Dear design office,

We build small spray booths and sell them from a catalogue to furniture makers and metal finishers. Many of these shops still spray by hand and can't find painters. We want to offer a floor-mounted six-axis painting robot arm with a hollow wrist, and expect to sell 300 a year.

The gun and its bracket weigh up to 6 kg. Their centre of gravity lies up to 100 mm ahead of the tool flange and 50 mm off its axis. The wrist centre must reach 1.9 m from the upright turning axis, and the arm must swing at least 135 degrees to either side. At that reach the gun must make strokes at 1.5 m/s. Taught points should repeat within 0.1 mm. A hose bundle 25 mm thick has to run through the middle of the wrist and out through the tool flange, so that nothing drags over wet work.

Our pedestal has a 480 mm square top, with four anchors for 20 mm holes on a 350 mm square and four 10 mm dowels on a 290 mm square. Connectors may overhang at the back. Our gun brackets need eight M4 threads and two 4 mm dowel holes on a 60 mm circle, round a 42 mm pilot bore. The arm must weigh no more than 270 kg, because our fitters lift it with a small hoist.

We supply the control cabinet. It runs on 220 V and may draw 5.4 kW. The arm works in overspray: IP40 is enough overall, but paint mist must stay out of the wrist. Our booths for it use water-based paint in areas classed as non-explosive, so explosion protection isn't needed.

We can pay about 9,000 euros for each arm without its cabinet. Please tell us early if one of these points drives the cost.

Kind regards,
Purchasing

# The design

## What the 6 kg gun does to each axis

The gun weighs 59 N. Its centre lies 196 mm ahead of J5, 96 mm to the flange face and 100 mm beyond, and 50 mm to the side. That is 202 mm in all and 11.9 N m, and the wrist's own weight adds about 2. J6 sees 59 N × 0.05 m = 2.9 N m.

At the shoulder the arm's own weight rules. With everything stretched out level, I estimate 800 N m at J2 and 330 N m at J3. With the wrist bent to the side, J4 sees about 20 N m by estimate. These figures must be tested on the first arm. J1 carries no weight moment about its axis, but it must swing about 170 kg m² by estimate. To reach 1.5 m/s at 1.9 m, which is 0.8 rad/s, in 0.2 s takes about 680 N m.

## Links long enough to work with a bent elbow

A straight arm can't move its gun outward, so 1.9 m must not be the end of the reach. The shoulder stands 170 mm ahead of J1, the upper arm is 730 mm, and the wrist lies 1248.5 mm along and 270 mm above the elbow axis. Straight, this reaches 170 + 730 + 1277 = 2177 mm. At 1.9 m the elbow is still 64 degrees short of straight.

A counterweight could relieve J2. On a 0.4 m lever it would need 800 / (9.81 × 0.4) = 204 kg, which breaks the 270 kg limit. A reducer sits directly on each of the large joints instead.

## Base, shoulder and elbow drives

J1 could have a solid reducer with its cables outside. Over 310 degrees of swing at 150 mm radius, that needs 0.8 m of loose loop in the overspray. I choose a hollow cycloidal reducer with a 54 mm cable way. Its motor stands 111 mm to the side and drives it through 23 and 88 teeth, 140.6:1 in all.

| Axis | Needs, N m | Rated, N m | Drive |
|---|---|---|---|
| J1 | 680 | 980 | 1.8 kW, 140.6:1 |
| J2 | 800 | 1070 | 1.8 kW, 111:1 |
| J3 | 330 | 355 | 1.25 kW, 105:1 |
| J4 | 20 | 46 | 200 W, 160:1 |
| J5 | 14 | 26 | 150 W, 64:1 |
| J6 | 2.9 | 10.8 | 100 W, 40:1 |

J1 and J2 share one motor type, which saves a variant. J3 has a low ratio for fast strokes straight in and out, so its motor needs a strong brake: 4 N m, which holds 4 × 105 = 420 N m at the elbow. J4 has a belt of 30 to 60 teeth and a hollow 80:1 strain-wave unit. Its bearing takes 580 N m, against about 200 N m from the weight of forearm, wrist and gun by estimate.

Twelve M10 screws hold the arm to J2, nine at 70 mm radius and three at 50. At 50 kN each and a friction of 0.15 they hold 5.8 kN m, against a peak of 2.6. Steel plates under their heads spread the load on the aluminium.

## Keeping the middle of the wrist free

The hoses need the wrist's centre, and so would the gears of a compact wrist. Motors at the elbow would need two long shafts in the forearm beside the hoses. I put both wrist motors just behind the wrist. They weigh 2.2 kg and cost J3 about 22 N m. The gear shafts lie 88 mm beside the J4 axis, which stays clear for the hoses. The narrowest place is the 31 mm bore of the guard tube.

J5 runs through a 20:40 spur pair and a 20:64 bevel pair. J6 has a second spur pair, a shaft inside the first, an 18:45 bevel pair and a mitre pair. Separate hollow strain-wave units would have less play, but cut gears suit the price better.

The J5 motor's head gives 4.8 N m. On a pinion of 10 mm pitch radius that is 480 N at the teeth, and the head allows only 200 N of radial load. Each pinion therefore ends in a journal in a needle bearing, so its teeth lie between two supports. Crossed roller bearings carry J5 and J6. Shims set the lapped bevel gears.

## Castings where the arm is hollow, bar where it is precise

At 300 a year, sand casting forms the large pieces. Die casting can't draw steel cores out of the arm's closed hollows, and a weldment would need many fitted plates. The castings have 1.5 degrees of draft and 3 mm of stock on machined faces.

The base is grey iron and the turret ductile iron. They sit near J1, where mass costs little torque, and the price favours iron as long as the weight limit allows it. Upper arm, elbow, forearm and wrist housing are A356 aluminium, because J2 and J3 must lift them.

The upper arm's slim section near the elbow is 117 × 77 mm with walls of at least 10 mm. As a square-cornered box it has a section modulus of 104 cm³. Even with half of that, J2's peak of 2600 N m makes 50 MPa, against a yield strength of about 165. Fatigue, with sideways bending and twist, is still to be worked out.

Gear case, wrist body and J6 cap are milled from 6061 block or plate, which saves three patterns. Spur gears are hobbed from 16MnCr5 and case hardened. Flat plates and gaskets are laser cut. Motors, reducers, bevel sets, bearings and seals are bought.

## Stops that spare the drives

A polyurethane sleeve on the turret meets a block on the base at about 156 degrees. Two polyurethane pads stop J2. At J2's rated torque each takes 1070 / 0.146 = 7.3 kN. A crash at full speed isn't covered: J1 then carries 0.5 × 170 × 1.85² = 290 J, and buffers, pins and screws must be sized for it. J3 to J6 have soft limits only.

## Cables apart from paint

Two keyed sockets at the back of the base feed five cables. These make a slack loop of about a metre before they rise through J1, which spreads their twist. The trunk for J3 to J6 goes through conduit loops past the shoulder and elbow and runs inside the upper arm. The loops bend no tighter than 85 mm, over ten times the thickest lead in them.

In the forearm an 8 mm cast bulkhead parts hoses from leads. The hoses enter by a window ahead of it.

## Building it and getting back in

The J1 reducer goes on the turret, and the turret is lowered over the cable tube. Motors, J2's stops and the J2 reducer follow, then the upper arm. The elbow is built on the bench with both its drives. The wrist motors are screwed to the gear case before it slides onto the forearm. The wrist housing brings its spur wheels into mesh as it goes on. Covers give access to the J3 motor, the belt and the plugs.

## Check against the brief

- **Payload 6 kg:** to be tested. The estimated torques stay below the ratings of all six axes, but J3's by only 7%, so its load must be worked out from the drawn masses. The tilting moments on the bearings of J1 to J4 at peak torque are still to be confirmed.
- **Reach 1.9 m:** met, 2177 mm.
- **Swing 135 degrees:** met, 155 each way.
- **Stroke 1.5 m/s:** met sideways and up and down, not shown in and out. J1 at 106 degrees/s gives 3.5 m/s sideways at 1.9 m, and J2 at 135 degrees/s gives 4.1 m/s up and down. In and out at shoulder height only J3 moves the wrist. Its lever there is 0.48 m, so it must turn at 1.5 / 0.48 = 3.1 rad/s, or 179 degrees/s, and it does 180. A 1 kW motor at 153:1 would give 128 degrees/s, and so only 1.1 m/s. With 15% lost in the gears, J3's 330 N m take 330 × 3.1 / 0.85 = 1.2 kW, and its motor has 1.25. J2 keeps the stroke level; for that it turns at 3.1 × 1.18 / 1.73 = 2.1 rad/s, or 121 degrees/s, of its 135. J3's 2% to spare rests on an estimate; above 338 N m it needs a larger motor. J2's motor then turns at 2240 rpm, over its rated 1500, so its torque there must be worked out.
- **Repeatability 0.1 mm:** missed when the load on J1, J5 or J6 reverses, and to be tested otherwise. The J5 gears have 0.12/20/3.2 + 0.02/40 = 0.0024 rad of play, or 0.5 mm at the gun's centre. The J6 gears have 0.12/20/2.5 + 0.02/28 + 0.02/36 = 0.0037 rad, or 0.18 mm at 50 mm off the axis. J1's spur pair has 0.2/88/36.75 = 0.00006 rad, or 0.12 mm at 1.9 m; its teeth must be cut with less play. Before release I must ask the buyer whether this will do for spraying or whether to fit strain-wave units at J5 and J6, which would cure it there but cost more and may load J3 further. At full speed J3's motor gives 1250 × 0.85 / 3.14 = 338 N m, only 8 more than it needs. The units' weight and their fit round the hoses are still to be worked out, and the model doesn't have them.
- **Mass 270 kg:** met, 238 kg.
- **Pedestal:** met. The feet span 416 mm; the connector box ends 250 mm behind J1 and its sockets 282 mm, so both overhang.
- **Hose bundle 25 mm:** met at the 31 mm guard tube. Its bending at the ends of J5 is to be tested.
- **Tool face and anchor pattern:** met: eight M4 and two 4 mm holes on a 60 mm circle round a 42 mm bore; four 20 mm holes on a 350 mm square, four of 10 mm on 290.
- **220 V, 5.4 kW:** the motors' ratings add up to 5.3 kW at the shafts. With losses, all six at full rating would draw over 5.4, so the cabinet must cap their sum; to be tested with it.
- **IP40 and paint mist at the wrist:** to be tested. Lip seals guard J5 and J6.
- **9,000 euros:** not costed; quotes must come first. Reach and stroke size the large drives and probably drive the cost; the buyer must hear this now. Iron low down, sand castings, one motor type for J1 and J2, and cut wrist gears serve it.

Some weak spots remain. The hoses lie open between forearm pipe and wrist; if they sag onto wet work, they need a guard, which isn't in the model yet. Changing a wrist motor means taking off the wrist and gear case. Turning J5 also turns the J6 train, which the controller must correct. The stops aren't yet sized for a crash at full speed, and J2's pads must be changed after one in any case. The arm has no explosion protection.

design.py (build123d, millimetres) builds the pieces and their assembly, and ends with product, the parts list, where each made piece names the folder of its shop programs. Its other words: bodies: what moves as one, the first standing still; joins: how the copies of a body hold; joints: a tree, each at 0 in the pose drawn; couples: gears, screws, belts and cables; cables: drawn only; order: each copy with the way it comes from, and how far; show: about six seconds of the product at work; stands: false if it is held, hung or bolted down; mounted: what a wall, door or bench holds; yearly: how many are made in a year; spec: the ratings, loads, sizes and flows of such a product; drives: what moves each axis; tools: tool points with their payload; unit: two parts of one bought reducer or screw; tolerances: datums, sizes and fits that matter, by piece. Part 1 of 4:

FILE: design.py
"""Six-axis painting arm with a hollow offset wrist, 6 kg payload."""
import math
from dataclasses import dataclass, replace
from functools import cache

from build123d import *


# ---------------------------------------------------------------- axes and pose
SHOULDER_AHEAD, SHOULDER_HIGH = 170, 494.6
UPPER_ARM, ELBOW_OFFSET, FOREARM, HAND = 730, 270, 1248.5, 96.1
LEAN, TILT = 29.5, 27

# Side frames have x to the rear, y up and z toward the upper arm's side. Axial frames have z forward, y up and x toward that side.
HERE = Location()
FLIP = Rot(180, 0, 0)
RADIAL = Location(Plane.YZ)
FORWARD = Location(Plane((0, 0, 0), (0, 0, 1), (-1, 0, 0)))
TURRET = Location(Plane.XZ)
UPRIGHT = TURRET.inverse()  # the floor's frame, as the turret has it
J2 = Pos(-SHOULDER_AHEAD, SHOULDER_HIGH)
J3 = Pos(0, UPPER_ARM)
J4 = Pos(0, ELBOW_OFFSET) * FORWARD
ARM = TURRET * J2 * Rot(0, 0, -LEAN)
ELBOW = ARM * J3
FORE = ELBOW * J4
WRIST = ELBOW * Pos(-FOREARM, ELBOW_OFFSET)
TILTED = Rot(0, 0, -TILT)
BODY = WRIST * TILTED
TOOL = BODY * FORWARD

# ---------------------------------------------------------------- shop standards
DRAFT = math.tan(math.radians(1.5))
STOCK = 3  # on cast faces that are machined
LEAD = 0.6  # lead-in chamfer of seats and spigots
PLAY, BIG_PLAY = 0.04, 0.08  # off a spigot that slips into its bore, and off the large reducers' pilots
TIGHT = 0.02  # of a bearing ring or pin that is pressed
DOWEL_POSITION = 0.02  # zone of the holes of a pair of dowels
PITCH = {3: 0.5, 4: 0.7, 5: 0.8, 6: 1, 8: 1.25, 10: 1.5, 12: 1.75, 14: 2, 16: 2}
CLEAR = {3: 3.4, 4: 4.5, 5: 5.5, 6: 6.6, 8: 9, 10: 11, 12: 13.5, 14: 15.5, 16: 17.5}
HEAD = {3: 5.5, 4: 7, 5: 8.5, 6: 10, 8: 13, 10: 16, 12: 18, 14: 21, 16: 24}  # ISO 4762
SINK = {3: 6.5, 4: 8, 5: 10, 6: 11, 8: 15, 10: 18, 12: 20, 14: 24, 16: 26}
POINT = math.tan(math.radians(20))  # cone of a 140 degree drill
JIG_POINT = math.tan(math.radians(31))  # and of the drill press's 118 degree one
PLUG_LONG, PLUG_THREAD = 8, 10  # taper plugs, DIN 906
ZERO_HOLE = (4, 6)  # each axis has a reamed hole on either side of its joint; a two-pin gauge enters both at zero


def polar(r, angle):
    return r * math.cos(math.radians(angle)), r * math.sin(math.radians(angle))


def circle_of(count, diameter, first=0):
    return tuple(polar(diameter / 2, first + 360 * k / count) for k in range(count))


def mirrored(*points):
    """The points and their images across the x axis."""
    return (*points, *((x, -y, *rest) for x, y, *rest in reversed(points)))


def cut(*tools):
    add(list(tools), mode=Mode.SUBTRACT)


def corner_points(profile):
    """The corners of a half section (r, z) or (r, z, chamfer)."""
    points = []
    for before, (r, z, *chamfer_size), after in zip(profile[-1:] + profile[:-1], profile, profile[1:] + profile[:1]):
        for other in (before, after) if chamfer_size else ():
            share = chamfer_size[0] / math.dist((r, z), other[:2])
            points.append((r + (other[0] - r) * share, z + (other[1] - z) * share))
        points += [] if chamfer_size else [(r, z)]
    return points


def half_section(profile):
    return Face(Wire.make_polygon([(r, 0, z) for r, z in corner_points(profile)]))


def turned(profile, at=HERE):
    return at * Solid.revolve(half_section(profile), 360, Axis.Z)


def tube(bore, outside, z0, z1, edge=0):
    broken = (edge,) if edge else ()
    inner = broken if bore else ()
    return [(bore / 2, z0, *inner), (outside / 2, z0, *broken), (outside / 2, z1, *broken), (bore / 2, z1, *inner)]


def rod(d, z0, z1, at=HERE):
    return at * Pos(0, 0, min(z0, z1)) * Solid.make_cylinder(d / 2, abs(z1 - z0))


def block(x0, x1, y0, y1, z0, z1, at=HERE):
    return at * Pos(x0, y0, z0) * Solid.make_box(x1 - x0, y1 - y0, z1 - z0)


def seat(steps, at=HERE):
    """A stepped bore, from its mouth inward: the mouth's z, then (diameter, floor) for each step. The mouth has a lead-in."""
    z, *steps = steps
    way, r = math.copysign(1, steps[0][1] - z), steps[0][0] / 2
    profile = [(0, z - way), (r + LEAD, z - way), (r + LEAD, z)]
    z += way * LEAD
    for d, floor in steps:
        profile += [(d / 2, z), (d / 2, floor)]
        z = floor
    return turned(profile + [(0, z)], at)


def corners(*points):
    """The corner circles (x, y, r) of a polygon (x, y, r) that runs anticlockwise; a hollow corner's r comes out negative."""
    circles = []
    for a, (x, y, r), b in zip(points[-1:] + points[:-1], points, points[1:] + points[:1]):
        u, v = Vector(a[0] - x, a[1] - y).normalized(), Vector(b[0] - x, b[1] - y).normalized()
        centre = Vector(x, y) + (u + v) * (r / abs(u.cross(v).Z))
        circles.append((centre.X, centre.Y, math.copysign(r, v.cross(u).Z)))
    return circles


def oblong(x0, x1, y0, y1, r):
    return corners((x0, y0, r), (x1, y0, r), (x1, y1, r), (x0, y1, r))


def band(circles, inset=0, z=0):
    """The outline of a band laid anticlockwise round circles (x, y, r), drawn in by inset."""
    if len(circles) == 1:
        return Pos(*circles[0][:2], z) * Wire.make_circle(circles[0][2] - inset)
    normals = []
    for (x, y, r), (x1, y1, r1) in zip(circles, circles[1:] + circles[:1]):
        angle = math.atan2(y1 - y, x1 - x) - math.acos((r - r1) / math.hypot(x1 - x, y1 - y))
        normals.append(Vector(math.cos(angle), math.sin(angle)))
    arcs = []
    for (x, y, r), m, n in zip(circles, normals[-1:] + normals[:-1], normals):
        kept = max(r - inset, min(r, 3)) if r > 0 else r - inset
        centre = Vector(x, y, z) - (m + n) * ((kept - r + inset) / (1 + m.dot(n)) if kept > r - inset else 0)
        arcs.append((centre + m * kept, Vector(-m.Y, m.X), centre + n * kept))
    return Wire([edge for (a, way, b), (c, *_) in zip(arcs, arcs[1:] + arcs[:1]) for edge in (Edge.make_tangent_arc(a, way, b), Edge.make_line(b, c))])


def prism(circles, z0, z1, at=HERE):
    return at * Solid.extrude(Face(band(circles, 0, z0)), (0, 0, z1 - z0))


def slab(circles, *levels, edge=0, inset=0, at=HERE):
    """A cast body that is widest at the first level and drafted toward one or two others, where its edges are rounded."""
    wide, *ends = levels
    solid = Solid.make_loft([band(circles, inset + abs(z - wide) * DRAFT, z) for z in sorted(levels)], ruled=True)
    if edge:
        solid = solid.fillet(edge, [e for e in solid.edges() if any(abs(e.center().Z - z) < 1e-4 for z in ends)])
    return at * solid


def gable(ridge, out, pull, half=300):
    """All that lies beyond a face which falls away by the draft to both sides of the parting."""
    ridge, out, pull = Vector(ridge), Vector(out).normalized(), Vector(pull)
    eaves = [ridge + pull * half * way - out * half * DRAFT for way in (1, -1)]
    side = out.cross(pull) * half
    return Solid.extrude(Face(Wire.make_polygon([p - side for p in (eaves[0], ridge, eaves[1], eaves[1] + out * 150, eaves[0] + out * 150)])), side * 2)


@dataclass(frozen=True)
class Bolts:
    """A group of screws: M size, length, places, the z under the heads and the z of the tapped face."""
    size: int
    length: int
    points: tuple
    seat: float
    face: float
    at: Location = None
    through: float = 0  # thickness of the tapped wall, where the thread goes through it
    fine: float = 0  # pitch, where it is not the coarse one

    def on(self, frame):
        return replace(self, at=frame * (self.at or HERE))

    def places(self, z):
        """A frame at each screw, at height z, with +z toward the head."""
        return [(self.at or HERE) * Pos(x, y, z) * (HERE if self.seat >= self.face else FLIP) for x, y in self.points]

    @property
    def pitch(self):
        return self.fine or PITCH[self.size]

    @property
    def thread(self):
        return self.through or math.ceil(self.length - abs(self.seat - self.face) + 1.5 * self.pitch)

    @property
    def drilled(self):
        return self.thread + math.ceil(2 * self.pitch)

    def passages(self, sink=0):
        """Clearance holes, with counterbores or spot faces that reach sink above the seat."""
        r, big, grip = CLEAR[self.size] / 2, SINK[self.size] / 2, abs(self.seat - self.face)
        top = [(r, 0), (big, 0), (big, sink), (0, sink)] if sink else [(r, 0.01), (0, 0.01)]
        return [turned([(0, -grip - 0.01), (r, -grip - 0.01), *top], at) for at in self.places(self.seat)]

    def tapped(self):
        r, core = self.size / 2, (self.size - self.pitch) / 2
        end = [] if self.through else [(core, -self.thread), (core, -self.drilled)]
        tip = -self.through if self.through else -self.drilled - core * POINT
        return [turned([(0, 0.01), (r, 0.01), (r, -self.thread), *end, (0, tip)], at) for at in self.places(self.face)]

    def threads(self):
        return [{"male": False, "d": self.size, "pitch": self.pitch, "from": list(at.position), "to": list((at * Pos(0, 0, -self.thread)).position)} for at in self.places(self.face)]


def reamed(d, points, face, floor, at=HERE):
    """Blind dowel holes; the drill goes 1 deeper than the reamer."""
    way, core = math.copysign(1, floor - face), d / 2 - 0.1
    profile = [(0, face - way * 0.01), (d / 2, face - way * 0.01), (d / 2, floor), (core, floor), (core, floor + way), (0, floor + way * (1 + core * POINT))]
    return [turned(profile, at * Pos(x, y)) for x, y in points]


def outward(angle, r, z):
    """A frame on a round face, with +z pointing out of it."""
    return Rot(0, 0, angle) * Pos(r, 0, z) * RADIAL


def jig_hole(d, deep, at):
    return turned([(0, 1), (d / 2, 1), (d / 2, -deep), (0, -deep - d / 2 * JIG_POINT)], at)


def zero_holes(frames):
    return [jig_hole(*ZERO_HOLE, at) for at in frames]


@dataclass(frozen=True)
class Plugged:
    """A way that is drilled so deep from the face at, and shut by a taper plug of pitch 1."""
    size: int
    at: Location
    deep: float

    def way(self):
        return jig_hole(self.size - 1, self.deep, self.at).fuse(rod(self.size, -PLUG_THREAD, 1, self.at))


@dataclass(frozen=True)
class Servo:
    """An AC servo with brake and absolute encoder. Its flange face is z = 0 and its shaft points to +z."""
    side: int
    flange: int
    body: int
    cap: tuple  # diameter, rear end
    pilot: tuple  # diameter, height
    circle: int
    screw: tuple  # size, length
    collar: tuple  # diameter, height
    shaft: tuple  # diameter, end
    key: int
    plugs: tuple  # diameter, z, reach toward +x: power with brake, then encoder

    def bolts(self, through=0):
        return Bolts(*self.screw, circle_of(4, self.circle, 45), -self.flange, 0, through=through)


BIG_SERVO = Servo(130, 13, 140, (84, 183), (110, 6), 145, (8, 25), (30, 12), (22, 55), 6, ((26, -112, 100), (20, -163, 62)))
ELBOW_SERVO = Servo(80, 8, 130, (66, 162), (70, 3), 90, (6, 16), (24, 5), (19, 35), 6, ((18, -112, 56), (16, -146, 50)))
BELT_SERVO = Servo(60, 7, 80, (52, 105), (50, 3), 70, (5, 12), (18, 12), (14, 28), 5, ((15, -66, 42), (14, -93, 38)))
# The motors' flanges are plain, so their O-rings lie in the castings: bore and outside of the groove, its depth, and the ring's bore and cord.
BIG_SEAL, ELBOW_SEAL = ((110, 115.4, 1.5), (110, 2)), ((72.6, 76.6, 1.15), (73, 1.5))
KEY_HIGH = {3: 1.2, 4: 1.5, 5: 2, 6: 2.5}  # DIN 6885: what the key stands above its shaft


@dataclass(frozen=True)
class Cycloid:
    """A cycloidal reducer with its main bearings, on the z axis with its output toward +z."""
    flange: int
    case: int
    output: int
    back: int
    seat: int
    flange_top: int
    case_top: int
    face: int
    case_bolts: Bolts
    hub_bolts: Bolts


J2_CLUSTER = (polar(70, -16), polar(70, 0), polar(70, 16), polar(50, 0))
J3_ROW = tuple(polar(48, angle) for angle in (-35, 0, 35))
J2_CLUSTER_TURNS, J3_ROW_TURNS = (90, 210, 330), (0, 180)
HUB_PLATE = 6
J2_FLOOR, J3_FLOOR = 120, 150  # floors of the two hub recesses


def repeated(points, turns):
    return tuple(polar(math.hypot(x, y), math.degrees(math.atan2(y, x)) + turn) for turn in turns for x, y in points)


J2_UNIT = Cycloid(240, 198, 176, 8, 32, 48, 86, 98, Bolts(10, 30, circle_of(12, 220, 15), 48, 32), Bolts(10, 45, repeated(J2_CLUSTER, J2_CLUSTER_TURNS), J2_FLOOR + HUB_PLATE, 98))
J3_UNIT = Cycloid(190, 160, 128, 62, 92, 104, 115, 130, Bolts(8, 30, circle_of(16, 175, 11.25), 104, 92), Bolts(14, 45, repeated(J3_ROW, J3_ROW_TURNS), J3_FLOOR + HUB_PLATE, 130))

J1_RING, J1_PILOT, J1_LOW, J1_HIGH = 250, 200, 200, 256  # the bright case of the hollow reducer
BASE_TOP = 190
J1_CASE_HOLES = Bolts(10, 70, circle_of(16, 233), J1_LOW, J1_HIGH)
J1_CASE_BOLTS = replace(J1_CASE_HOLES, points=tuple(p for p in J1_CASE_HOLES.points if p[1] < 116))  # none under the pinion
J1_CARRIER_BOLTS = Bolts(12, 45, circle_of(9, 150), 165, BASE_TOP)
J1_MODULE, J1_PINION_TEETH, J1_WHEEL_TEETH = 2, 23, 88
J1_CENTRES = J1_MODULE * (J1_PINION_TEETH + J1_WHEEL_TEETH) / 2
J1_MOTOR_PAD, J2_MOTOR_PAD, J3_MOTOR_PAD = 345, -25, 32
J1_MOTOR = Pos(0, J1_CENTRES, J1_MOTOR_PAD) * FLIP
J2_MOTOR = J2 * Pos(0, 0, J2_MOTOR_PAD) * Rot(0, 0, -90)
NECK_WAY, COVER_WAY = 138, 155  # directions of the elbow's neck and of its far cover from J3
J3_MOTOR = Pos(0, 0, J3_MOTOR_PAD) * Rot(0, 0, COVER_WAY)

# ---------------------------------------------------------------- base
ANCHOR_SQUARE, ANCHOR_HOLE, DOWEL_SQUARE, DOWEL_HOLE = 350, 20, 290, 10
FOOT_AT, FOOT_R, FOOT_HIGH, ANCHOR_SEAT = 157, 51, 33, (42, 31)
SOLE_LOW, SOLE_HIGH, SOLE_WAIST, SOLE_HOLLOW = 10, 28, 192, 600
BELL = ((180, 20), (143, 85), (127, 174))  # the flare: radius and height at its foot, middle and top
BELL_SHOULDER, BELL_NECK, BELL_WALL, BELL_ROOF = 183, 105, 14, 162
BOX_HALF, BOX_BACK, BOX_TOP, BOX_WALL = 109, 250, 156, 14
BOX_WINDOW = (84, 32, 124)  # half width, sill, lintel
J1_SPIGOT_END, SPIGOT_ROOM = BASE_TOP - 4, 0.5  # the J1 carrier bears on its bolting face alone, and its spigot ends clear of the recess's floor
BASE_SEAT = (BASE_TOP, (120, J1_SPIGOT_END - SPIGOT_ROOM), (80, 182), (56, BELL_ROOF - 1))
STOP_PAD, STOP_FRONT, STOP_BACK, STOP_HALF, STOP_TOP = 157, 134, 238, 36, 236
STOP_BOLTS = Bolts(16, 65, ((170, 0), (202, 0)), 197, STOP_PAD, through=STOP_PAD - BOX_WINDOW[2])
STOP_DOWEL, STOP_DOWEL_DEEP = 12, 13  # the stops' dowels take the blow, and are shut in between two blind holes
BASE_STOP_DOWELS = ((146, 0), (226, 0))
FLOOR_D, FLOOR_PLATE, FLOOR_LAND = 366, 2, 12  # the plate that shuts the bell from below
FLOOR_BOLTS = Bolts(5, 10, circle_of(5, 352, 36), FLOOR_LAND - FLOOR_PLATE, FLOOR_LAND)
EARTH_FACE = 16  # each earth screw stands on a bare spot face
BASE_EARTH = Bolts(5, 8, (polar(95, 20),), BELL_ROOF + 1, BELL_ROOF + 2)
DRAIN_WAY, DRAIN_R, DRAIN_D, DRAIN_HIGH, DRAIN_SEAL = 100, 74, 6, 172, (13, 1.15)  # J1's grease leaves through carrier and base
DRAIN_AT = Pos(polar(DRAIN_R, DRAIN_WAY))
J1_DRAIN = Plugged(10, outward(DRAIN_WAY, BELL[2][0], DRAIN_HIGH), BELL[2][0] - DRAIN_R)
J1_ZERO_WAY = 145
BASE_ZERO = [outward(J1_ZERO_WAY, BELL[2][0], DRAIN_HIGH)]
BACK = RADIAL
PANEL, FOAM, GASKET = 5, 1.5, 1  # a gasket is squeezed from FOAM to GASKET, where its cover lands on washers that lie in it
LIMITER = (5.3, 10, GASKET)  # ISO 7089 M5
PANEL_BOLTS = Bolts(5, 16, ((-94, 40), (0, 21), (94, 40), (94, 134), (0, 140), (-94, 134)), BOX_BACK + GASKET + PANEL, BOX_BACK, BACK)
LABEL, LABEL_SEAT, LABEL_THICK = (152, 240, 48, 122), 104, 1
LABEL_BOLTS = Bolts(3, 6, tuple((x, z) for x in (LABEL[0] + 5, LABEL[1] - 5) for z in (LABEL[2] + 5, LABEL[3] - 5)), LABEL_SEAT + LABEL_THICK, LABEL_SEAT, TURRET)
LABEL_RECESS = oblong(LABEL[0] - 2, LABEL[1] + 2, LABEL[2] - 2, LABEL[3] + 2, 6)


def square_of(side):
    return ((side / 2, -side / 2), (side / 2, side / 2), (-side / 2, side / 2), (-side / 2, -side / 2))


def flare(inset, low, top):
    """The bell's half section: its arc drawn in by inset, then the points of top down to the axis."""
    arc = [(r - inset, 0, z) for r, z in BELL]
    rest = [arc[-1], *((r, 0, z) for r, z in top), (0, 0, low), (arc[0][0] + 1, 0, low), arc[0]]
    return Face(Wire([Edge.make_three_point_arc(*arc), *(Edge.make_line(a, b) for a, b in zip(rest, rest[1:]))]))


@cache
def base_form():
    sole = [c for foot, waist in zip(square_of(2 * FOOT_AT), circle_of(4, 2 * (SOLE_WAIST + SOLE_HOLLOW))) for c in ((*foot, FOOT_R - 2), (*waist, -SOLE_HOLLOW))]
    with BuildPart() as form:
        top = BASE_TOP + STOCK
        revolve(flare(0, SOLE_LOW + 2, [(BELL[2][0] - 1, BELL_SHOULDER), (BELL_NECK, BELL_SHOULDER), (BELL_NECK - 1, top), (0, top)]), Axis.Z)
        fillet([e for e in form.edges().filter_by(GeomType.CIRCLE) if abs(e.center().Z - BELL_SHOULDER) < 0.01 and e.radius > BELL_NECK + 1], 6)
        add(slab(sole, SOLE_LOW, SOLE_HIGH, edge=3))
        fillet(form.edges(Select.NEW), 12)
        add(slab(oblong(0, BOX_BACK + 7, -BOX_HALF, BOX_HALF, 12), SOLE_LOW, BOX_TOP, edge=7))
        fillet(form.edges(Select.NEW).filter_by_position(Axis.Z, 40, BOX_TOP + 1), 6)
        add(slab(oblong(STOP_FRONT - 20, STOP_BACK + 3, -STOP_HALF - 3, STOP_HALF + 3, 6), BOX_TOP - 5, STOP_PAD + STOCK))
        add([slab([(x, y, FOOT_R)], SOLE_LOW, -STOCK, FOOT_HIGH, edge=1.5) for x, y in square_of(2 * FOOT_AT)])
    return form.part


@cache
def base_room():
    """The hollow of bell and box, which runs out through the floor, the top and the back."""
    half, sill, lintel = BOX_WINDOW
    with BuildPart() as room:
        revolve(flare(BELL_WALL, SOLE_LOW, [(0, BELL[2][1])]), Axis.Z)
        cut(rod(300, BELL_ROOF, BASE_TOP))
        add(slab([(0, 0, BELL[0][0] - BELL_WALL + 1)], SOLE_LOW, -40))
        add(slab([(0, 0, 25)], BELL_ROOF - 5, BASE_TOP + 40))
        add(slab(oblong(0, BOX_BACK - 18, -BOX_HALF, BOX_HALF, 24), SOLE_LOW + BOX_WALL, lintel + 4, inset=BOX_WALL, edge=6))
        add(prism(oblong(-half, half, sill, lintel, 10), 200, BOX_BACK + 10, BACK))
        add(slab(oblong(BOX_BACK + 2, BOX_BACK + 60, -half - 4, half + 4, 4), SOLE_LOW, lintel + 2))
    return room.part


def make_base():
    with BuildPart() as base:
        add(base_form())
        cut(base_room())
        cut(block(-300, 300, -300, 300, -10, 0), rod(2 * BELL_NECK + 4, BASE_TOP, BASE_TOP + 10), block(BOX_BACK, 300, -150, 150, 0, 200))
        cut(block(STOP_FRONT - 1, BOX_BACK, -60, 60, STOP_PAD, 170), prism(LABEL_RECESS, LABEL_SEAT, BOX_HALF + 1, TURRET))
        cut(seat(BASE_SEAT), *J1_CARRIER_BOLTS.passages(5), *STOP_BOLTS.tapped(), *PANEL_BOLTS.tapped(), *LABEL_BOLTS.tapped())
        cut(*reamed(STOP_DOWEL, BASE_STOP_DOWELS, STOP_PAD, STOP_PAD - STOP_DOWEL_DEEP), rod(FLOOR_D + 2, 0, FLOOR_LAND), *FLOOR_BOLTS.tapped())
        cut(rod(EARTH_FACE, BELL_ROOF - 1, BASE_EARTH.face, Pos(BASE_EARTH.points[0])), *BASE_EARTH.tapped(), *zero_holes(BASE_ZERO))
        cut(J1_DRAIN.way(), rod(DRAIN_D, DRAIN_HIGH, BASE_TOP, DRAIN_AT), rod(DRAIN_SEAL[0], BASE_TOP - DRAIN_SEAL[1], BASE_TOP, DRAIN_AT))
        cut(*(rod(ANCHOR_SEAT[0], ANCHOR_SEAT[1], FOOT_HIGH + 1, Pos(p)) for p in square_of(ANCHOR_SQUARE)))
        with Locations(Plane.XY.offset(FOOT_HIGH)):
            with Locations(*square_of(ANCHOR_SQUARE)):
                Hole(ANCHOR_HOLE / 2, FOOT_HIGH + 1)
            with Locations(*square_of(DOWEL_SQUARE)):
                Hole(DOWEL_HOLE / 2, FOOT_HIGH + 1)
    return base.part


# ---------------------------------------------------------------- turret (side frame)
DRUM_R, DRUM_TOP, RIM_R, RIM_TOP = 124, 334, 133, 272
HUB_R, WALL_NEAR, WALL_FAR = 130, 30, -22
WALL = [(-170, 259, 8), (-60, 262, 8), (104, 325, 10), (108, 358, 14), (52, 440, 22), (-SHOULDER_AHEAD, SHOULDER_HIGH, HUB_R)]
NEAR_POCKET, POCKET_WEB = corners((-204, 322, 6), (-172, 274, 6), (-129, 274, 6), (-129, 322, 6)), 14
FAR_POCKETS = (corners((-244, 402, 8), (-182, 308, 8), (-130, 308, 8), (-130, 346, 6), (-82, 346, 6), (-82, 402, 6)), corners((-84, 414, 8), (68, 414, 8), (-84, 574, 8)))
LUG, LUG_EYE = corners((-190, 615, 3), (-150, 615, 3), (-170, 668, 9)), (-SHOULDER_AHEAD, 638, 9)  # it reaches back to the parting
LOBE, LOBE_END = corners((-46, 257, 12), (46, 257, 12), (46, 296, 12), (74, 318, 10), (74, 352, 6), (-74, 352, 6), (-74, 318, 10), (-46, 296, 12)), -182
PORT_FACE, PORT_HIGH, PORT_PLATE = 52, 376, 6
PORT_BLOCK, PORT_WINDOW, HOOD_WINDOW = oblong(-68, 68, 325, 411, 8), oblong(-46, 46, 350, 400, 12), oblong(-46, 46, 358, 397, 12)
PORT_BOLTS = Bolts(5, 16, tuple((x, PORT_HIGH + y) for x in (-57, 57) for y in (-19, 19)), PORT_FACE + PORT_PLATE, PORT_FACE)
LEAD_CLAMP, LEAD_ROWS, LEAD_HIGH = (16, 36, 16), ((10, 9.5), (7, -9.5)), 382  # its sizes; diameter and place of each lead
HOOD_HALF, HOOD_LOW, HOOD_TOP, HOOD_FACE, LEAD_COVER = 76, 347, 410, WALL_FAR - LEAD_CLAMP[2], 2  # round the far window: the clamps fill its slot and a plate shuts it
LEAD_CLAMP_PLAY = 0.3
LEAD_SLOT = tuple(LEAD_HIGH + way * (LEAD_CLAMP[1] + LEAD_CLAMP_PLAY) / 2 for way in (-1, 1))
LEAD_CLAMP_BOLTS = Bolts(5, 30, ((68, 0), (-68, 0)), LEAD_CLAMP[2] + LEAD_COVER, 0, Pos(0, LEAD_HIGH, WALL_FAR) * FLIP)
J1_PAD_START = HOOD_FACE - 7
BRACKET_BOSS, BRACKET_END = 13, 175  # they carry the user's paint valves; the robot is lifted in slings
BRACKET_HOLES = Bolts(10, 12, ((-67, RIM_TOP), (67, RIM_TOP)), BRACKET_END, BRACKET_END)
GEAR_ROOM_R, GEAR_ROOM_TOP = 95, 308
J1_SEAT = (J1_HIGH, (J1_PILOT, 265), (196, 275))
CENTRE_BEARING, CENTRE_FLOAT = (70, 90, 10), 0.6  # the reducer locates the centre gear, so this bearing's outer ring floats
J1_TOP_SEAT = (GEAR_ROOM_TOP, (CENTRE_BEARING[1], GEAR_ROOM_TOP + CENTRE_BEARING[2] + CENTRE_FLOAT), (82, 321), (75, 329), (63, 356))  # centre gear's bearing, lip seal, cable tube
BIG_RECESS = (0, BIG_SEAL[0][1:])  # round the pilots of both large motors
J1_MOTOR_SEAT = (BIG_RECESS[1][1], (BIG_SERVO.pilot[0], 7), (56, 20))
J2_MOTOR_SEAT = J1_MOTOR_SEAT[:2]
J2_SEAT = (J2_UNIT.seat, (J2_UNIT.case, 7), (128, -10), (BIG_SERVO.pilot[0], J2_MOTOR_PAD - 5))
J2_PAD_R = 124
BUFFER_AT, PIN_SPIGOT, PIN_SUNK = -152, 28, 12  # both stop pins stand in a bored seat
BUFFER_SEAT = (J1_HIGH, (PIN_SPIGOT, J1_HIGH + PIN_SUNK))
HEAD_SUNK = 8  # half of the screw's head stands out under J1's pin
BUFFER_BOLT = Bolts(16, 80, ((BUFFER_AT, 0),), J1_LOW + HEAD_SUNK, J1_HIGH + PIN_SUNK)
DOG_AT, J2_PAD, J2_PAD_HIGH = 146, (30, 30, 40), 58  # the radius of J2's stop pin; thickness, height and width of the polyurethane pads that it meets square
PAD_PLATE = 4  # each pad is bonded to a steel plate; its screws bear on that, 21 under the face
FRONT_STOP, REAR_STOP = J2 * Rot(0, 0, -31), J2 * Rot(0, 0, -77)  # each pad's face lies in x = 0
FRONT_PAD_AT, REAR_PAD_AT = (at * Pos(J2_PAD[0], way * DOG_AT, J2_PAD_HIGH) * FORWARD for at, way in ((FRONT_STOP, -1), (REAR_STOP, 1)))
J2_STOP_TOP, J2_STOP_PAD = 80, corners((-236, 378, 6), (-236, 346, 8), (-176, 326, 30), (-122, 340, 6), (-122, 378, 6))
J2_STOP_BOLTS, J2_STOP_DOWEL = Bolts(10, 55, ((-162, 350), (-134, 357)), J2_STOP_TOP - 11, J2_UNIT.seat), ((-184, 348),)
REAR_STOP_OUTLINE = oblong(J2_PAD[0], 97, DOG_AT - 18, DOG_AT + 18, 3)  # behind the upper arm
REAR_STOP_BOLTS, REAR_STOP_DOWEL = replace(J2_STOP_BOLTS, points=((53, DOG_AT), (85, DOG_AT))), ((69, DOG_AT),)
J2_DRAIN = Plugged(10, J2 * Pos(-22, -76, WALL_FAR) * FLIP, J2_SEAT[1][1] - WALL_FAR + 1)
TURRET_ZERO = [UPRIGHT * outward(J1_ZERO_WAY, RIM_R, 263), J2 * outward(180, HUB_R, 14)]
DRUM_PLUG = Bolts(10, 8, ((0, 296),), DRUM_R - 2, DRUM_R - 2, through=DRUM_R - GEAR_ROOM_R, fine=1)


@cache
def turret_form():
    low = J1_HIGH - 5
    with BuildPart() as form:
        add(turned([(0, low), (RIM_R, low), (RIM_R, RIM_TOP, 2), (DRUM_R, RIM_TOP + 5), (DRUM_R, DRUM_TOP, 3), (40, DRUM_TOP + 8), (0, DRUM_TOP + 8)], UPRIGHT))
        cut(gable((0, low + 0.1, 0), (0, -1, 0), (0, 0, 1)))
        add(slab(WALL, 0, WALL_FAR, WALL_NEAR, edge=4))
        cut(slab(NEAR_POCKET, WALL_NEAR + 1, POCKET_WEB, edge=3), *(slab(pocket, WALL_FAR - 1, -1, edge=4) for pocket in FAR_POCKETS))
        add([slab([(0, 0, J2_PAD_R)], WALL_NEAR - 5, J2_UNIT.seat + STOCK, at=J2), slab(J2_STOP_PAD, 0, J2_UNIT.seat + STOCK)])
        add(slab(REAR_STOP_OUTLINE, WALL_NEAR - 5, J2_UNIT.seat + STOCK, inset=-2, at=REAR_STOP))
        add(slab(oblong(-68, 68, -68, 68, 14), WALL_FAR + 5, J2_MOTOR_PAD - STOCK, at=J2))
        add([slab(LOBE, 0, LOBE_END, edge=2), slab(PORT_BLOCK, 0, PORT_FACE + STOCK), slab(LUG, 0, WALL_NEAR - 2, edge=2)])
        add(slab(oblong(-HOOD_HALF, HOOD_HALF, DRUM_TOP - 4, HOOD_TOP, 4), WALL_FAR + 5, HOOD_FACE - STOCK))
        add([slab(oblong(x - BRACKET_BOSS, x + BRACKET_BOSS, y - BRACKET_BOSS, y + BRACKET_BOSS, 7), 80, BRACKET_END + STOCK) for x, y in BRACKET_HOLES.points])
    return form.part


@cache
def turret_rooms():
    """The gear room with the cable way above it, and the room of the J2 reducer."""
    with BuildPart() as lower:
        add(turned([(0, 205), (GEAR_ROOM_R, 205), (GEAR_ROOM_R, GEAR_ROOM_TOP, 4), (28, GEAR_ROOM_TOP), (28, 370), (0, 370)], UPRIGHT))
        cut(gable((0, 206, 0), (0, -1, 0), (0, 0, 1)))
        add([rod(60, 270, 328, UPRIGHT * Pos(0, J1_CENTRES)), block(-26, 26, 271, GEAR_ROOM_TOP - 5, -J1_CENTRES, -60)])
        add([slab(PORT_WINDOW, 0, PORT_FACE + 25), slab(HOOD_WINDOW, 0, HOOD_FACE - 22)])
    z = J2_UNIT.seat
    upper = turned([(0, z + 35), (94, z + 35), (96, 10), (61, 10), (60.5, -7), (52, -7), (50.5, J2_MOTOR_PAD - 35), (0, J2_MOTOR_PAD - 35)], J2)
    return lower.part, upper


def make_turret():
    with BuildPart() as turret:
        add(turret_form())
        cut(*turret_rooms())
        cut(block(-250, 250, 200, J1_HIGH, -250, 250), block(-80, 80, J1_MOTOR_PAD, 356, LOBE_END - 5, J1_PAD_START))
        cut(block(-80, 80, HOOD_LOW, HOOD_TOP + 2, J1_PAD_START - 1, HOOD_FACE), block(-80, 80, *LEAD_SLOT, HOOD_FACE, WALL_FAR))
        cut(rod(2 * J2_PAD_R + 2, J2_UNIT.seat, 40, J2), prism(J2_STOP_PAD, J2_UNIT.seat, 40), rod(210, J2_MOTOR_PAD - 5, J2_MOTOR_PAD, J2))
        cut(block(-75, 75, 345, 420, PORT_FACE, 60), block(-90, 90, 250, 290, BRACKET_END, 190), REAR_STOP * Solid.extrude(Face(band(REAR_STOP_OUTLINE, -3, J2_UNIT.seat)), (0, 0, 8)))
        cut(seat(J1_SEAT, UPRIGHT), seat(J1_TOP_SEAT, UPRIGHT), seat(J1_MOTOR_SEAT, UPRIGHT * J1_MOTOR), seat(J2_SEAT, J2), seat(BUFFER_SEAT, UPRIGHT * Pos(BUFFER_AT, 0)))
        cut(seat(J2_MOTOR_SEAT, J2_MOTOR), *(rod(BIG_RECESS[1][0], -1, BIG_RECESS[1][1], at) for at in (UPRIGHT * J1_MOTOR, J2_MOTOR)))
        cut(*J1_CASE_BOLTS.on(UPRIGHT).tapped(), *BUFFER_BOLT.on(UPRIGHT).tapped(), *BIG_SERVO.bolts().on(UPRIGHT * J1_MOTOR).tapped())
        cut(*J2_UNIT.case_bolts.on(J2).tapped(), *BIG_SERVO.bolts().on(J2_MOTOR).tapped(), *J2_STOP_BOLTS.tapped(), *PORT_BOLTS.tapped(), *BRACKET_HOLES.tapped())
        cut(*REAR_STOP_BOLTS.on(REAR_STOP).tapped(), *LEAD_CLAMP_BOLTS.tapped(), J2_DRAIN.way(), *zero_holes(TURRET_ZERO))
        cut(*(hole for points, at in ((J2_STOP_DOWEL, HERE), (REAR_STOP_DOWEL, REAR_STOP)) for hole in reamed(STOP_DOWEL, points, J2_UNIT.seat, J2_UNIT.seat - STOP_DOWEL_DEEP, at)))
        cut(rod(SINK[10], DRUM_PLUG.seat, DRUM_R + 1, Pos(DRUM_PLUG.points[0])), *DRUM_PLUG.tapped(), rod(LUG_EYE[2], -1, WALL_NEAR, Pos(LUG_EYE[:2])))
    return turret.part


# ---------------------------------------------------------------- upper arm (side frame, y along it)
# y, front x, rear x, inner z, outer z
ARM_ROWS = ((10, -95, 95, 102, 180), (100, -78, 88, 117, 212), (200, -57, 81, 135, 232), (330, -46, 77, 151, 241), (440, -43, 75, 158, 241),
            (530, -44, 73, 157, 234), (600, -48, 73, 152, 223), (670, -62, 75, 145, 204), (725, -75, 76, 140, 186))
ARM_WALL, ARM_EDGES = 10, (16, 13, 26)  # radii of the inner, the outer rear and the outer front edges
J2_HUB, J2_HUB_FACE, J2_RECESS, J2_RIM = 100, 92, 89, ((0, 0, 181), (0, -0.34, 1))  # the rim's plane: a point and its normal
J3_HUB, J3_HUB_FACE, J3_RECESS, J3_RIM = 79, 118, 68, ((0, UPPER_ARM, 189), (0, 0.27, 1))
J3_COLLAR = (89, 134)
J2_HUB_SEAT, J3_HUB_SEAT = (J2_HUB_FACE, (J2_UNIT.output, J2_UNIT.face)), (J3_HUB_FACE, (J3_UNIT.output, J3_UNIT.face))
J2_FLOOR_D, J3_FLOOR_D = 168, 128
SCOOP = ((172, 3, 1), (230, 15, 6), (310, 22, 10), (400, 23, 11), (490, 17, 7), (562, 3, 1))  # y, half width, depth
SCOOP_X = 20
CLAMP_PADS, CLAMP_PITCH = ((18, 132, 227), (13, 597, 229)), 46  # x, y, top
CLAMP_HOLES = [Bolts(6, 6, ((x - CLAMP_PITCH / 2, y), (x + CLAMP_PITCH / 2, y)), top, top) for x, y, top in CLAMP_PADS]
# The pads and the tie screws, which blank their threads, take the clamps of the user's paint and air hoses. These run outside, up to the forearm's pipe.
TIE_BOLTS = (Bolts(5, 8, ((-24, 103), (56, 103)), 210, 210, through=16), Bolts(5, 8, ((-24, 654), (48, 654)), 206, 206, through=16))
DOG_SEAT, DOG_END = (J2_HUB_FACE, (PIN_SPIGOT, J2_HUB_FACE + PIN_SUNK)), 52
DOG_BOLT = Bolts(16, 80, ((0, DOG_AT),), DOG_END, J2_HUB_FACE + PIN_SUNK, through=36)
CONDUIT, CONDUIT_BORE, TRUNK, EARTH_LEAD = 28.5, 23, 18, 4
BUSH_D, BUSH_COLLAR, BUSH_HIGH, BOWL_WALL = 40, 46, 178, 8  # a rubber bush in each recess's wall grips the end of a conduit
BUSHES_AT = [at * outward(way, math.sqrt(r ** 2 - (BUSH_COLLAR / 2) ** 2), BUSH_HIGH) for at, way, r in ((HERE, 90, J2_RECESS), (J3, -90, J3_RECESS))]
HUB_DOWEL, HUB_DOWEL_PLACES = 10, ((62, 30), (48, -90))  # they clock the arm on both carriers: radius and way
J2_DOWEL, J3_DOWEL = ((polar(*place),) for place in HUB_DOWEL_PLACES)
DOWEL_SLOT_FREE, DOWEL_SLOT_DEEP = 0.5, HUB_DOWEL + 1  # the carrier's spigot centres the hub, so each dowel stands in a radial slot
J2_DOWEL_SLOT, J3_DOWEL_SLOT = ([(*polar(r + end * DOWEL_SLOT_FREE, way), (HUB_DOWEL + BIG_PLAY) / 2) for end in (-1, 1)] for r, way in HUB_DOWEL_PLACES)
ARM_EARTH = Bolts(5, 8, (polar(46, -112),), J3_FLOOR + 1, J3_FLOOR, J3)
GROMMET_D, GROMMET_DEEP, GROMMET_AT = 8, 14, J3 * outward(-62, J3_RECESS - 0.3, 180)  # the earth lead comes back to it from inside the arm
J3_RIB, PLUG_BOSS = UPPER_ARM - 30, (28, J2_FLOOR + 4)  # where the rib of the upper hub stands; diameter and top of the boss in the lower one
J3_FILL_HIGH, J3_FILL_D = 142, 12  # J3's grease goes in through the hub
J3_FILL = Plugged(8, J3 * outward(90, J3_HUB, J3_FILL_HIGH), J3_HUB)
ARM_ZERO = [outward(180, J2_HUB, 106), J3 * outward(0, J3_COLLAR[0], 124)]
HUB_PLUG = Bolts(10, 8, ((0, 0),), PLUG_BOSS[1], PLUG_BOSS[1], through=PLUG_BOSS[1] - J2_UNIT.face, fine=1)


def arm_row(y):
    """The arm's sizes at y, on a smooth curve through its rows."""
    k = min(max(sum(row[0] <= y for row in ARM_ROWS) - 1, 0), len(ARM_ROWS) - 2)
    a, b, before, after = ARM_ROWS[k], ARM_ROWS[k + 1], ARM_ROWS[max(k - 1, 0)], ARM_ROWS[min(k + 2, len(ARM_ROWS) - 1)]
    h, t = b[0] - a[0], (y - a[0]) / (b[0] - a[0])
    slopes = [((b[i] - before[i]) / (b[0] - before[0]), (after[i] - a[i]) / (after[0] - a[0])) for i in range(1, 5)]
    return [(1 + 2 * t) * (1 - t) ** 2 * p + t * (1 - t) ** 2 * h * m + t * t * (3 - 2 * t) * q + t * t * (t - 1) * h * n for p, q, (m, n) in zip(a[1:], b[1:], slopes)]


def arm_section(y, x0, x1, z0, z1, radii):
    """A rounded section across the arm, drafted to both sides of x = 0."""
    inner, rear, front = radii
    outline = corners((x0, z0 - x0 * DRAFT, inner), (0, z0, 60), (x1, z0 + x1 * DRAFT, inner), (x1, z1 - x1 * DRAFT, rear), (0, z1, 60), (x0, z1 + x0 * DRAFT, front))
    return Plane.XZ.offset(-y) * band(outline)


def stations(first, last, count):
    return [first + (last - first) * k / (count - 1) for k in range(count)]


def scoop_section(y, half, depth, high=6):
    top = arm_row(y)[3]
    a, b, c, d = (Vector(SCOOP_X + x, y, top + z) for x, z in ((-half, 0.3), (half, 0.3), (half, high), (-half, high)))
    return Wire([Edge.make_three_point_arc(a, (SCOOP_X, y, top - depth - 0.6), b), Edge.make_line(b, c), Edge.make_line(c, d), Edge.make_line(d, a)])


@cache
def arm_scoop():
    return Solid.make_loft([scoop_section(*row) for row in SCOOP])


def arm_scoop_core():
    """The scoop lies in the parting, so a loose core forms it. Its print stands out from the arm."""
    outline = corners(*((y, arm_row(y)[3] + z, 3) for y, z in ((SCOOP[0][0] - 8, 3), (SCOOP[2][0], 2), (SCOOP[3][0], 2), (SCOOP[-1][0] + 8, 3))), (SCOOP[-1][0] + 8, 280, 3), (SCOOP[0][0] - 8, 280, 3))
    return arm_scoop().fuse(slab(outline, 0, -10, 50, at=BACK))


@cache
def arm_form():
    pull = (1, 0, 0)
    lower = rod(2 * J2_HUB, J2_HUB_FACE - 5, 230).cut(gable(*J2_RIM, pull), gable((0, 0, J2_HUB_FACE - 4.9), (0, 0, -1), pull))
    upper = turned([(0, J3_HUB_FACE - 5), (J3_COLLAR[0], J3_HUB_FACE - 5), (J3_COLLAR[0], J3_COLLAR[1] - 3), (J3_HUB, J3_COLLAR[1] + 3), (J3_HUB, 230), (0, 230)], J3)
    with BuildPart() as form:
        loft([Face(arm_section(y, *arm_row(y), ARM_EDGES)) for y in stations(ARM_ROWS[0][0], ARM_ROWS[-1][0], 14)])
        add([lower, upper.cut(gable(*J3_RIM, pull), gable((0, UPPER_ARM, J3_HUB_FACE - 4.9), (0, 0, -1), pull))])
        add(slab(oblong(J3_RIB - 5, J3_RIB + 5, 128, 182, 3), -66, 8 - J3_COLLAR[0], at=BACK))
        for x, y, top in CLAMP_PADS:
            pad = prism([(x - CLAMP_PITCH / 2, y, 11), (0, y - 0.8, 11.5), (x + CLAMP_PITCH / 2, y, 11), (0, y + 0.8, 11.5)], top - 16, top + 3)
            add(pad.cut(gable((0, y, top + 2.9), (0, 0, 1), pull)))
        add(turned([(0, J2_HUB_FACE - 4), (28, J2_HUB_FACE - 3), (33, 134), (0, 134)], Pos(0, DOG_AT)))
    return form.part


@cache
def arm_room():
    """The two hub recesses, and the cable way that a neck joins to each."""
    sections = []
    for y in stations(55, 685, 14):
        x0, x1, z0, z1 = arm_row(y)
        under_scoop = 10 * math.sin(math.pi * min(max((y - 70) / 590, 0), 1))
        near_hub = 14 * max(1 - min(y - 55, 685 - y) / 110, 0) ** 2
        sections.append(arm_section(y, x0 + ARM_WALL + near_hub, x1 - ARM_WALL - near_hub, z0 + ARM_WALL + 1 + near_hub / 2, z1 - ARM_WALL - 1 - under_scoop, (9, 9, 15)))
    with BuildPart() as room:
        add(Solid.make_loft(sections))
        cut(rod(2 * (J2_RECESS + BOWL_WALL), 100, 250), rod(2 * (J3_RECESS + BOWL_WALL), 100, 250, J3))
        add([rod(BUSH_D, -5, 45, at) for at in BUSHES_AT])
        boss, top = PLUG_BOSS[0] / 2, PLUG_BOSS[1] + STOCK
        add(turned([(0, top), (boss - 1, top), (boss, PLUG_BOSS[1]), (boss + 1, J2_FLOOR + STOCK), (J2_RECESS, J2_FLOOR + STOCK, 4), (J2_RECESS, 255), (0, 261)]))
        add(turned([(0, J3_FLOOR + STOCK), (J3_RECESS, J3_FLOOR + STOCK, 3), (J3_RECESS, 250), (0, 255)], J3))
    return room.part


def make_upper_arm():
    with BuildPart() as arm:
        add(arm_form())
        cut(arm_room())
        cut(arm_scoop())
        cut(rod(2 * J2_HUB + 4, 80, J2_HUB_FACE), rod(2 * J3_COLLAR[0] + 4, 105, J3_HUB_FACE, J3), rod(62, 80, J2_HUB_FACE, Pos(0, DOG_AT)), seat(DOG_SEAT, Pos(0, DOG_AT)))
        cut(seat(J2_HUB_SEAT), seat(J3_HUB_SEAT, J3), turned(tube(PLUG_BOSS[0], J2_FLOOR_D, J2_FLOOR, J2_FLOOR + 6)), rod(J3_FLOOR_D, J3_FLOOR, J3_FLOOR + 6, J3))
        cut(rod(PLUG_BOSS[0] + 2, PLUG_BOSS[1], PLUG_BOSS[1] + 6), jig_hole(GROMMET_D, GROMMET_DEEP, GROMMET_AT * FLIP))
        cut(*(block(x - 40, x + 40, y - 15, y + 15, top, top + 5) for x, y, top in CLAMP_PADS))
        cut(*J2_UNIT.hub_bolts.passages(), *J3_UNIT.hub_bolts.on(J3).passages(), *HUB_PLUG.tapped(), *DOG_BOLT.tapped())
        cut(prism(J2_DOWEL_SLOT, J2_UNIT.face, J2_UNIT.face + DOWEL_SLOT_DEEP), prism(J3_DOWEL_SLOT, J3_UNIT.face, J3_UNIT.face + DOWEL_SLOT_DEEP, J3))
        cut(J3_FILL.way(), rod(J3_FILL_D, J3_UNIT.face, J3_FILL_HIGH + J3_FILL.size / 2, J3), *zero_holes(ARM_ZERO))
        cut(*(hole for group in (*CLAMP_HOLES, *TIE_BOLTS, ARM_EARTH) for hole in group.tapped()))
        cut(*(rod(SINK[5], 0, 8, at) for group in TIE_BOLTS for at in group.places(group.seat)))
    return arm.part


# ---------------------------------------------------------------- cast covers (rim on z = 0)
COVER_WALL, COVER_EAR, COVER_INSET, NOTCH_R = 4, 5, 6.5, 5

@dataclass(frozen=True)
class Cover:
    """A cup with a notch for each screw. spots: each screw's x, y and the direction in which its notch opens."""
    outline: list
    high: float
    edge: float
    spots: tuple
    at: Location
    gasket: float = 0

    @property
    def bolts(self):
        return Bolts(4, 12, tuple(spot[:2] for spot in self.spots), COVER_EAR, -self.gasket)

    def shell(self, outside=None, room=None):
        """The casting's outside, with stock on the rim and on the ears, and its hollow, which ends in a print."""
        def slot(x, y, way, r):
            return [(x, y, r), (x + polar(20, way)[0], y + polar(20, way)[1], r + 2)]
        outside = outside or slab(self.outline, -STOCK, self.high, edge=self.edge)
        room = room or slab(self.outline, -STOCK, self.high - COVER_WALL, inset=COVER_WALL, edge=2.5)
        flare_out = -(self.high + 1 - COVER_EAR) * DRAFT
        notches = [slab(slot(*spot, NOTCH_R), self.high + 2, COVER_EAR + 1, inset=flare_out) for spot in self.spots]
        bosses = [slab(slot(*spot, NOTCH_R + COVER_WALL), self.high + 2, -STOCK - 2, inset=flare_out) for spot in self.spots]
        return outside.cut(*notches), room.cut(*bosses).fuse(slab(self.outline, -STOCK, -STOCK - 20, inset=COVER_WALL))


def along_sides(y0, y1, *xs):
    return tuple(spot for x in xs for spot in ((x, y0 + COVER_INSET, -90), (x, y1 - COVER_INSET, 90)))


def round_arc(x, y, r, *angles):
    return tuple((x + polar(r - COVER_INSET, angle)[0], y + polar(r - COVER_INSET, angle)[1], angle) for angle in angles)


def finished_cover(shell, cover):
    with BuildPart() as part:
        add(shell[0])
        cut(shell[1])
        split(bisect_by=Plane.XY)
        cut(*cover.bolts.passages(2))
    return part.part


# ---------------------------------------------------------------- elbow housing (side frame)
BARREL_R, NECK_HALF, ELBOW_FAR, ELBOW_WALL = 104, 64, -95, 8
FAR_PROUD = 2  # the land of the far cover, over the far wall
NECK = [(0, 0, BARREL_R), (-8, 305, -200), (-144, 180, -20), (-143, 244, 18), (-143, 322, 18), (-285, 304, 32), (-306, 210, 28)]
NECK_FLAT, NECK_END = 175, 410  # the far face is flat so far along the neck, and has narrowed by its end
J4_BARREL, J4_FACE, ELBOW_BACK, BOX_FACE = 72, 360, 132, 148
MOTOR_BOX = corners((-313, 202, 42), (-226, 174, 50), (-125, 230, 14), (-125, 342, 12), (-313, 342, 24))
BOX_BLEND, BOX_FLARE = 20, (0.6, 1, 0, 0, 0)  # the blend into the neck: its radius, and its share at each corner
SIDE_OUTLINE = corners((-309, 205, 38), (-225, 178, 46), (-ELBOW_BACK - 1, 230, 12), (-ELBOW_BACK - 1, 338, 12), (-309, 338, 22))
SIDE_SPOTS = (*(spot for corner, way in zip(SIDE_OUTLINE, (216, 276, 330, 45, 135)) for spot in round_arc(*corner, way)), (-309 + COVER_INSET, ELBOW_OFFSET, 180))
SIDE_COVER = Cover(SIDE_OUTLINE, 22, 4, SIDE_SPOTS, Pos(0, 0, BOX_FACE))
REAR_FACE = (-146, 50, -36, 62)
REAR_COVER = Cover(oblong(*REAR_FACE, 16), 32, 4, along_sides(*REAR_FACE[2:], -122, -48, 26), J4 * Pos(0, 0, ELBOW_BACK) * Rot(0, 180, 0))
FAR_OUTLINE = [(0, 0, 92), (*polar(110, -COVER_WAY), 58)]
FAR_SPOTS = round_arc(*FAR_OUTLINE[0], *(turn - COVER_WAY for turn in (80, 147, -147, -80))) + round_arc(*FAR_OUTLINE[1], 42 - COVER_WAY, -42 - COVER_WAY)
FAR_COVER = Cover(FAR_OUTLINE, 54, 7, FAR_SPOTS, Pos(0, 0, ELBOW_FAR) * FLIP)
FAR_THREADS = replace(FAR_COVER.bolts, through=FAR_PROUD + ELBOW_WALL).on(FAR_COVER.at)  # tapped through the land
FAR_SIDE = ((-110, -20, 3), (190, -20, 3), (190, 18, 3), (52, FAR_COVER.high, 90), (-110, FAR_COVER.high, 3))  # from the side: it falls away toward the neck
COVER_LAND, JUNCTION_OUT = 13, 76
J3_SEAT = (J3_UNIT.seat, (J3_UNIT.case, 61), (120, 46), (ELBOW_SERVO.pilot[0], J3_MOTOR_PAD - 4))
J3_PAD = [(0, 0, 64), (*polar(JUNCTION_OUT, COVER_WAY), 40)]
J4_FLANGE, J4_FLANGE_END, J4_PILOT, J4_PILOT_END = 142, 375, 115, 332  # the reducer's flange is the black ring
J4_SEAT = (J4_FACE, (J4_PILOT, J4_PILOT_END - 1))
J4_CASE_BOLTS = Bolts(5, 25, circle_of(12, 130, 24), J4_FLANGE_END - 5.5, J4_FACE)
J4_PORTS = [Bolts(3, 5, ((0, 0),), 0, 0, outward(way, J4_FLANGE / 2, 365)) for way in (1, 17)]  # two screws shut the grease ports of its bearing
POST, POST_FACE = (52, 72, 19), 260  # from x, to x, half height: carries the motor plate inside the belt
MOTOR_PLATE, PLATE_WASHER = 6, 1.6
PLATE_BOLTS = Bolts(6, 20, ((60, -9), (60, 9)), POST_FACE - MOTOR_PLATE - PLATE_WASHER, POST_FACE)
INLET, INLET_FACE, CONDUIT_THREAD = (-180, 167), 92, (32, 1.5)
INLET_HOLE = Bolts(CONDUIT_THREAD[0], 10, (INLET,), INLET_FACE, INLET_FACE, through=INLET_FACE - 54, fine=CONDUIT_THREAD[1])
JUNCTION = Rot(0, 0, COVER_WAY) * Pos(JUNCTION_OUT, 0, J3_MOTOR_PAD) * FLIP
JUNCTION_BOLTS, ELBOW_EARTH = Bolts(4, 12, ((0, -32), (0, 32)), 5, 0), Bolts(5, 8, ((26, -16),), 1, 0, JUNCTION)
J3_DRAIN = Plugged(10, outward(-90, BARREL_R - 1.5, 54), BARREL_R - J3_SEAT[2][0] / 2)
ELBOW_ZERO = [outward(0, BARREL_R - 3, 80), J4 * outward(180, J4_BARREL, 346)]


def far_slope(inset):
    """All that lies beyond the far face, which narrows toward the forearm."""
    rise = -NECK_HALF - ELBOW_FAR
    z = ELBOW_FAR + FAR_PROUD + inset
    curve = [Vector(NECK_FLAT, -300, z), Vector(NECK_END + 60, -300, z + rise * 1.3)]
    rest = [curve[1], Vector(NECK_END + 60, -300, -200), Vector(-200, -300, -200), Vector(-200, -300, z), curve[0]]
    return Rot(0, 0, NECK_WAY) * Solid.extrude(Face(Wire([Edge.make_tangent_arc(curve[0], (1, 0, 0), curve[1]), *(Edge.make_line(a, b) for a, b in zip(rest, rest[1:]))])), (0, 600, 0))


def motor_box():
    """The box of the J4 motor, whose lower sides flare into the neck."""
    def section(z, flare_out):
        return band([(x, y, r + flare_out * share) for (x, y, r), share in zip(MOTOR_BOX, BOX_FLARE)], z * DRAFT, z)
    arc = [polar(BOX_BLEND, angle) for angle in range(15, 91, 15)]
    blend = [section(NECK_HALF - 2 + BOX_BLEND - up, BOX_BLEND - out) for up, out in arc]
    return Solid.make_loft([section(0, BOX_BLEND - arc[0][1]), blend[0]]).fuse(Solid.make_loft(blend), Solid.make_loft([blend[-1], section(BOX_FACE + STOCK, 0)]))


def barrel_blend():
    """The barrel of J3 flares into the neck's near face."""
    def section(z, flare_out):
        return band([(0, 0, BARREL_R - 5), (*polar(BARREL_R - 73.5 + flare_out, COVER_WAY), 70)], 0, z)
    arc = [polar(BOX_BLEND, angle) for angle in range(15, 91, 15)]
    blend = [section(NECK_HALF - 2 + BOX_BLEND - up, BOX_BLEND - out) for up, out in arc]
    return Solid.make_loft([section(NECK_HALF - 15, BOX_BLEND - arc[0][1] + 0.5), blend[0]]).fuse(Solid.make_loft(blend))


@cache
def elbow_form():
    pull = (0, 0, 1)
    with BuildPart() as form:
        add(slab(NECK, 0, ELBOW_FAR - 10, NECK_HALF))
        cut(far_slope(0))
        across = Axis((0, 0, 0), (*polar(1, NECK_WAY + 90), 0))
        fillet([e for e in form.edges() - form.edges().filter_by(across) if all(abs(v.Z) > 40 for v in e.vertices())], 9)
        add(turned([(0, 285), (60, 285), (J4_BARREL, J4_PILOT_END), (J4_BARREL, J4_FACE + 6), (0, J4_FACE + 6)], J4).cut(gable((-J4_FACE - 4, ELBOW_OFFSET, 0), (-1, 0, 0), pull)))
        add(slab([(0, 0, BARREL_R - 2)], NECK_HALF - 20, J3_UNIT.seat + STOCK))
        add(slab(FAR_COVER.outline, -ELBOW_FAR - 14, -ELBOW_FAR + STOCK, inset=-1, at=FLIP))
        add([motor_box(), barrel_blend()])
        add(slab([(*INLET, 27)], 0, INLET_FACE + STOCK))
    return form.part


@cache
def elbow_room():
    """One core: neck, motor box and reducer rooms, with a print in each opening."""
    pull = (0, 0, 1)
    u0, u1, v0, v1 = (side + way * (COVER_LAND - 1) for side, way in zip(REAR_FACE, (1, -1, 1, -1)))
    with BuildPart() as room:
        add(slab(NECK, 0, ELBOW_FAR - 10, NECK_HALF - ELBOW_WALL, inset=ELBOW_WALL))
        cut(far_slope(ELBOW_WALL))
        add(slab(SIDE_COVER.outline, 40, BOX_FACE + 30, inset=COVER_LAND - 2))
        cut(block(-ELBOW_BACK - COVER_LAND, 0, 200, 400, -100, BOX_FACE + 40), block(-400, -300, 208, 400, -100, 100))
        cut(rod(2 * BARREL_R, 50, 100), slab(J3_PAD, 60, J3_MOTOR_PAD - STOCK, inset=-4), block(*POST[:2], -POST[2], POST[2], POST_FACE - STOCK, 320, J4))
        cut(block(-12, 12, -BARREL_R, -60, 43, 60))  # the rib of the drain
        add(slab(FAR_COVER.outline, 60, -ELBOW_FAR + 30, inset=COVER_LAND - 1, at=FLIP))
        add(turned([(0, 20), (32, 20), (32, 49), (57, 49), (57, 64), (77, 64), (75, J3_UNIT.seat + 35), (0, J3_UNIT.seat + 35)]))
        add(turned([(0, 280), (J4_PILOT / 2 - STOCK, 280), (J4_PILOT / 2 - STOCK, J4_FACE + 45), (0, J4_FACE + 49)], J4))
        add(prism(oblong(u0, u1, v0, v1, 8), -COVER_LAND - 8, 10, REAR_COVER.at))
        add(slab(oblong(2 - ELBOW_BACK, 55 - ELBOW_BACK, ELBOW_OFFSET + v0 - 5, ELBOW_OFFSET + v1 + 5, 3), 0, -u1 - 2, -u0 + 2))
    return room.part


def make_elbow_housing():
    with BuildPart() as elbow:
        add(elbow_form())
        cut(elbow_room())
        cut(rod(2 * BARREL_R, J3_UNIT.seat, 100), block(-320, -120, 170, 350, BOX_FACE, 160), rod(56, INLET_FACE, INLET_FACE + 5, Pos(INLET)))
        cut(block(-200, 100, -100, 150, -110, ELBOW_FAR), prism(J3_PAD, J3_MOTOR_PAD - 5, J3_MOTOR_PAD))
        cut(rod(2 * J4_BARREL + 4, J4_FACE, 380, J4), block(-ELBOW_BACK, -110, 215, 350, -110, 160), block(*POST[:2], -POST[2], POST[2], POST_FACE - 5, POST_FACE, J4))
        cut(seat(J3_SEAT), seat(J4_SEAT, J4), *INLET_HOLE.tapped(), turned(tube(*ELBOW_SEAL[0][:2], -1, ELBOW_SEAL[0][2]), J3_MOTOR))
        cut(*J3_UNIT.case_bolts.tapped(), *ELBOW_SERVO.bolts().on(J3_MOTOR).tapped(), *JUNCTION_BOLTS.on(JUNCTION).tapped())
        cut(*J4_CASE_BOLTS.on(J4).tapped(), *PLATE_BOLTS.on(J4).tapped(), *ELBOW_EARTH.tapped(), J3_DRAIN.way(), *zero_holes(ELBOW_ZERO))
        cut(*(hole for cover in (SIDE_COVER, REAR_COVER) for hole in cover.bolts.on(cover.at).tapped()), *FAR_THREADS.tapped())
    return elbow.part


def make_side_cover():
    return finished_cover(SIDE_COVER.shell(), SIDE_COVER)
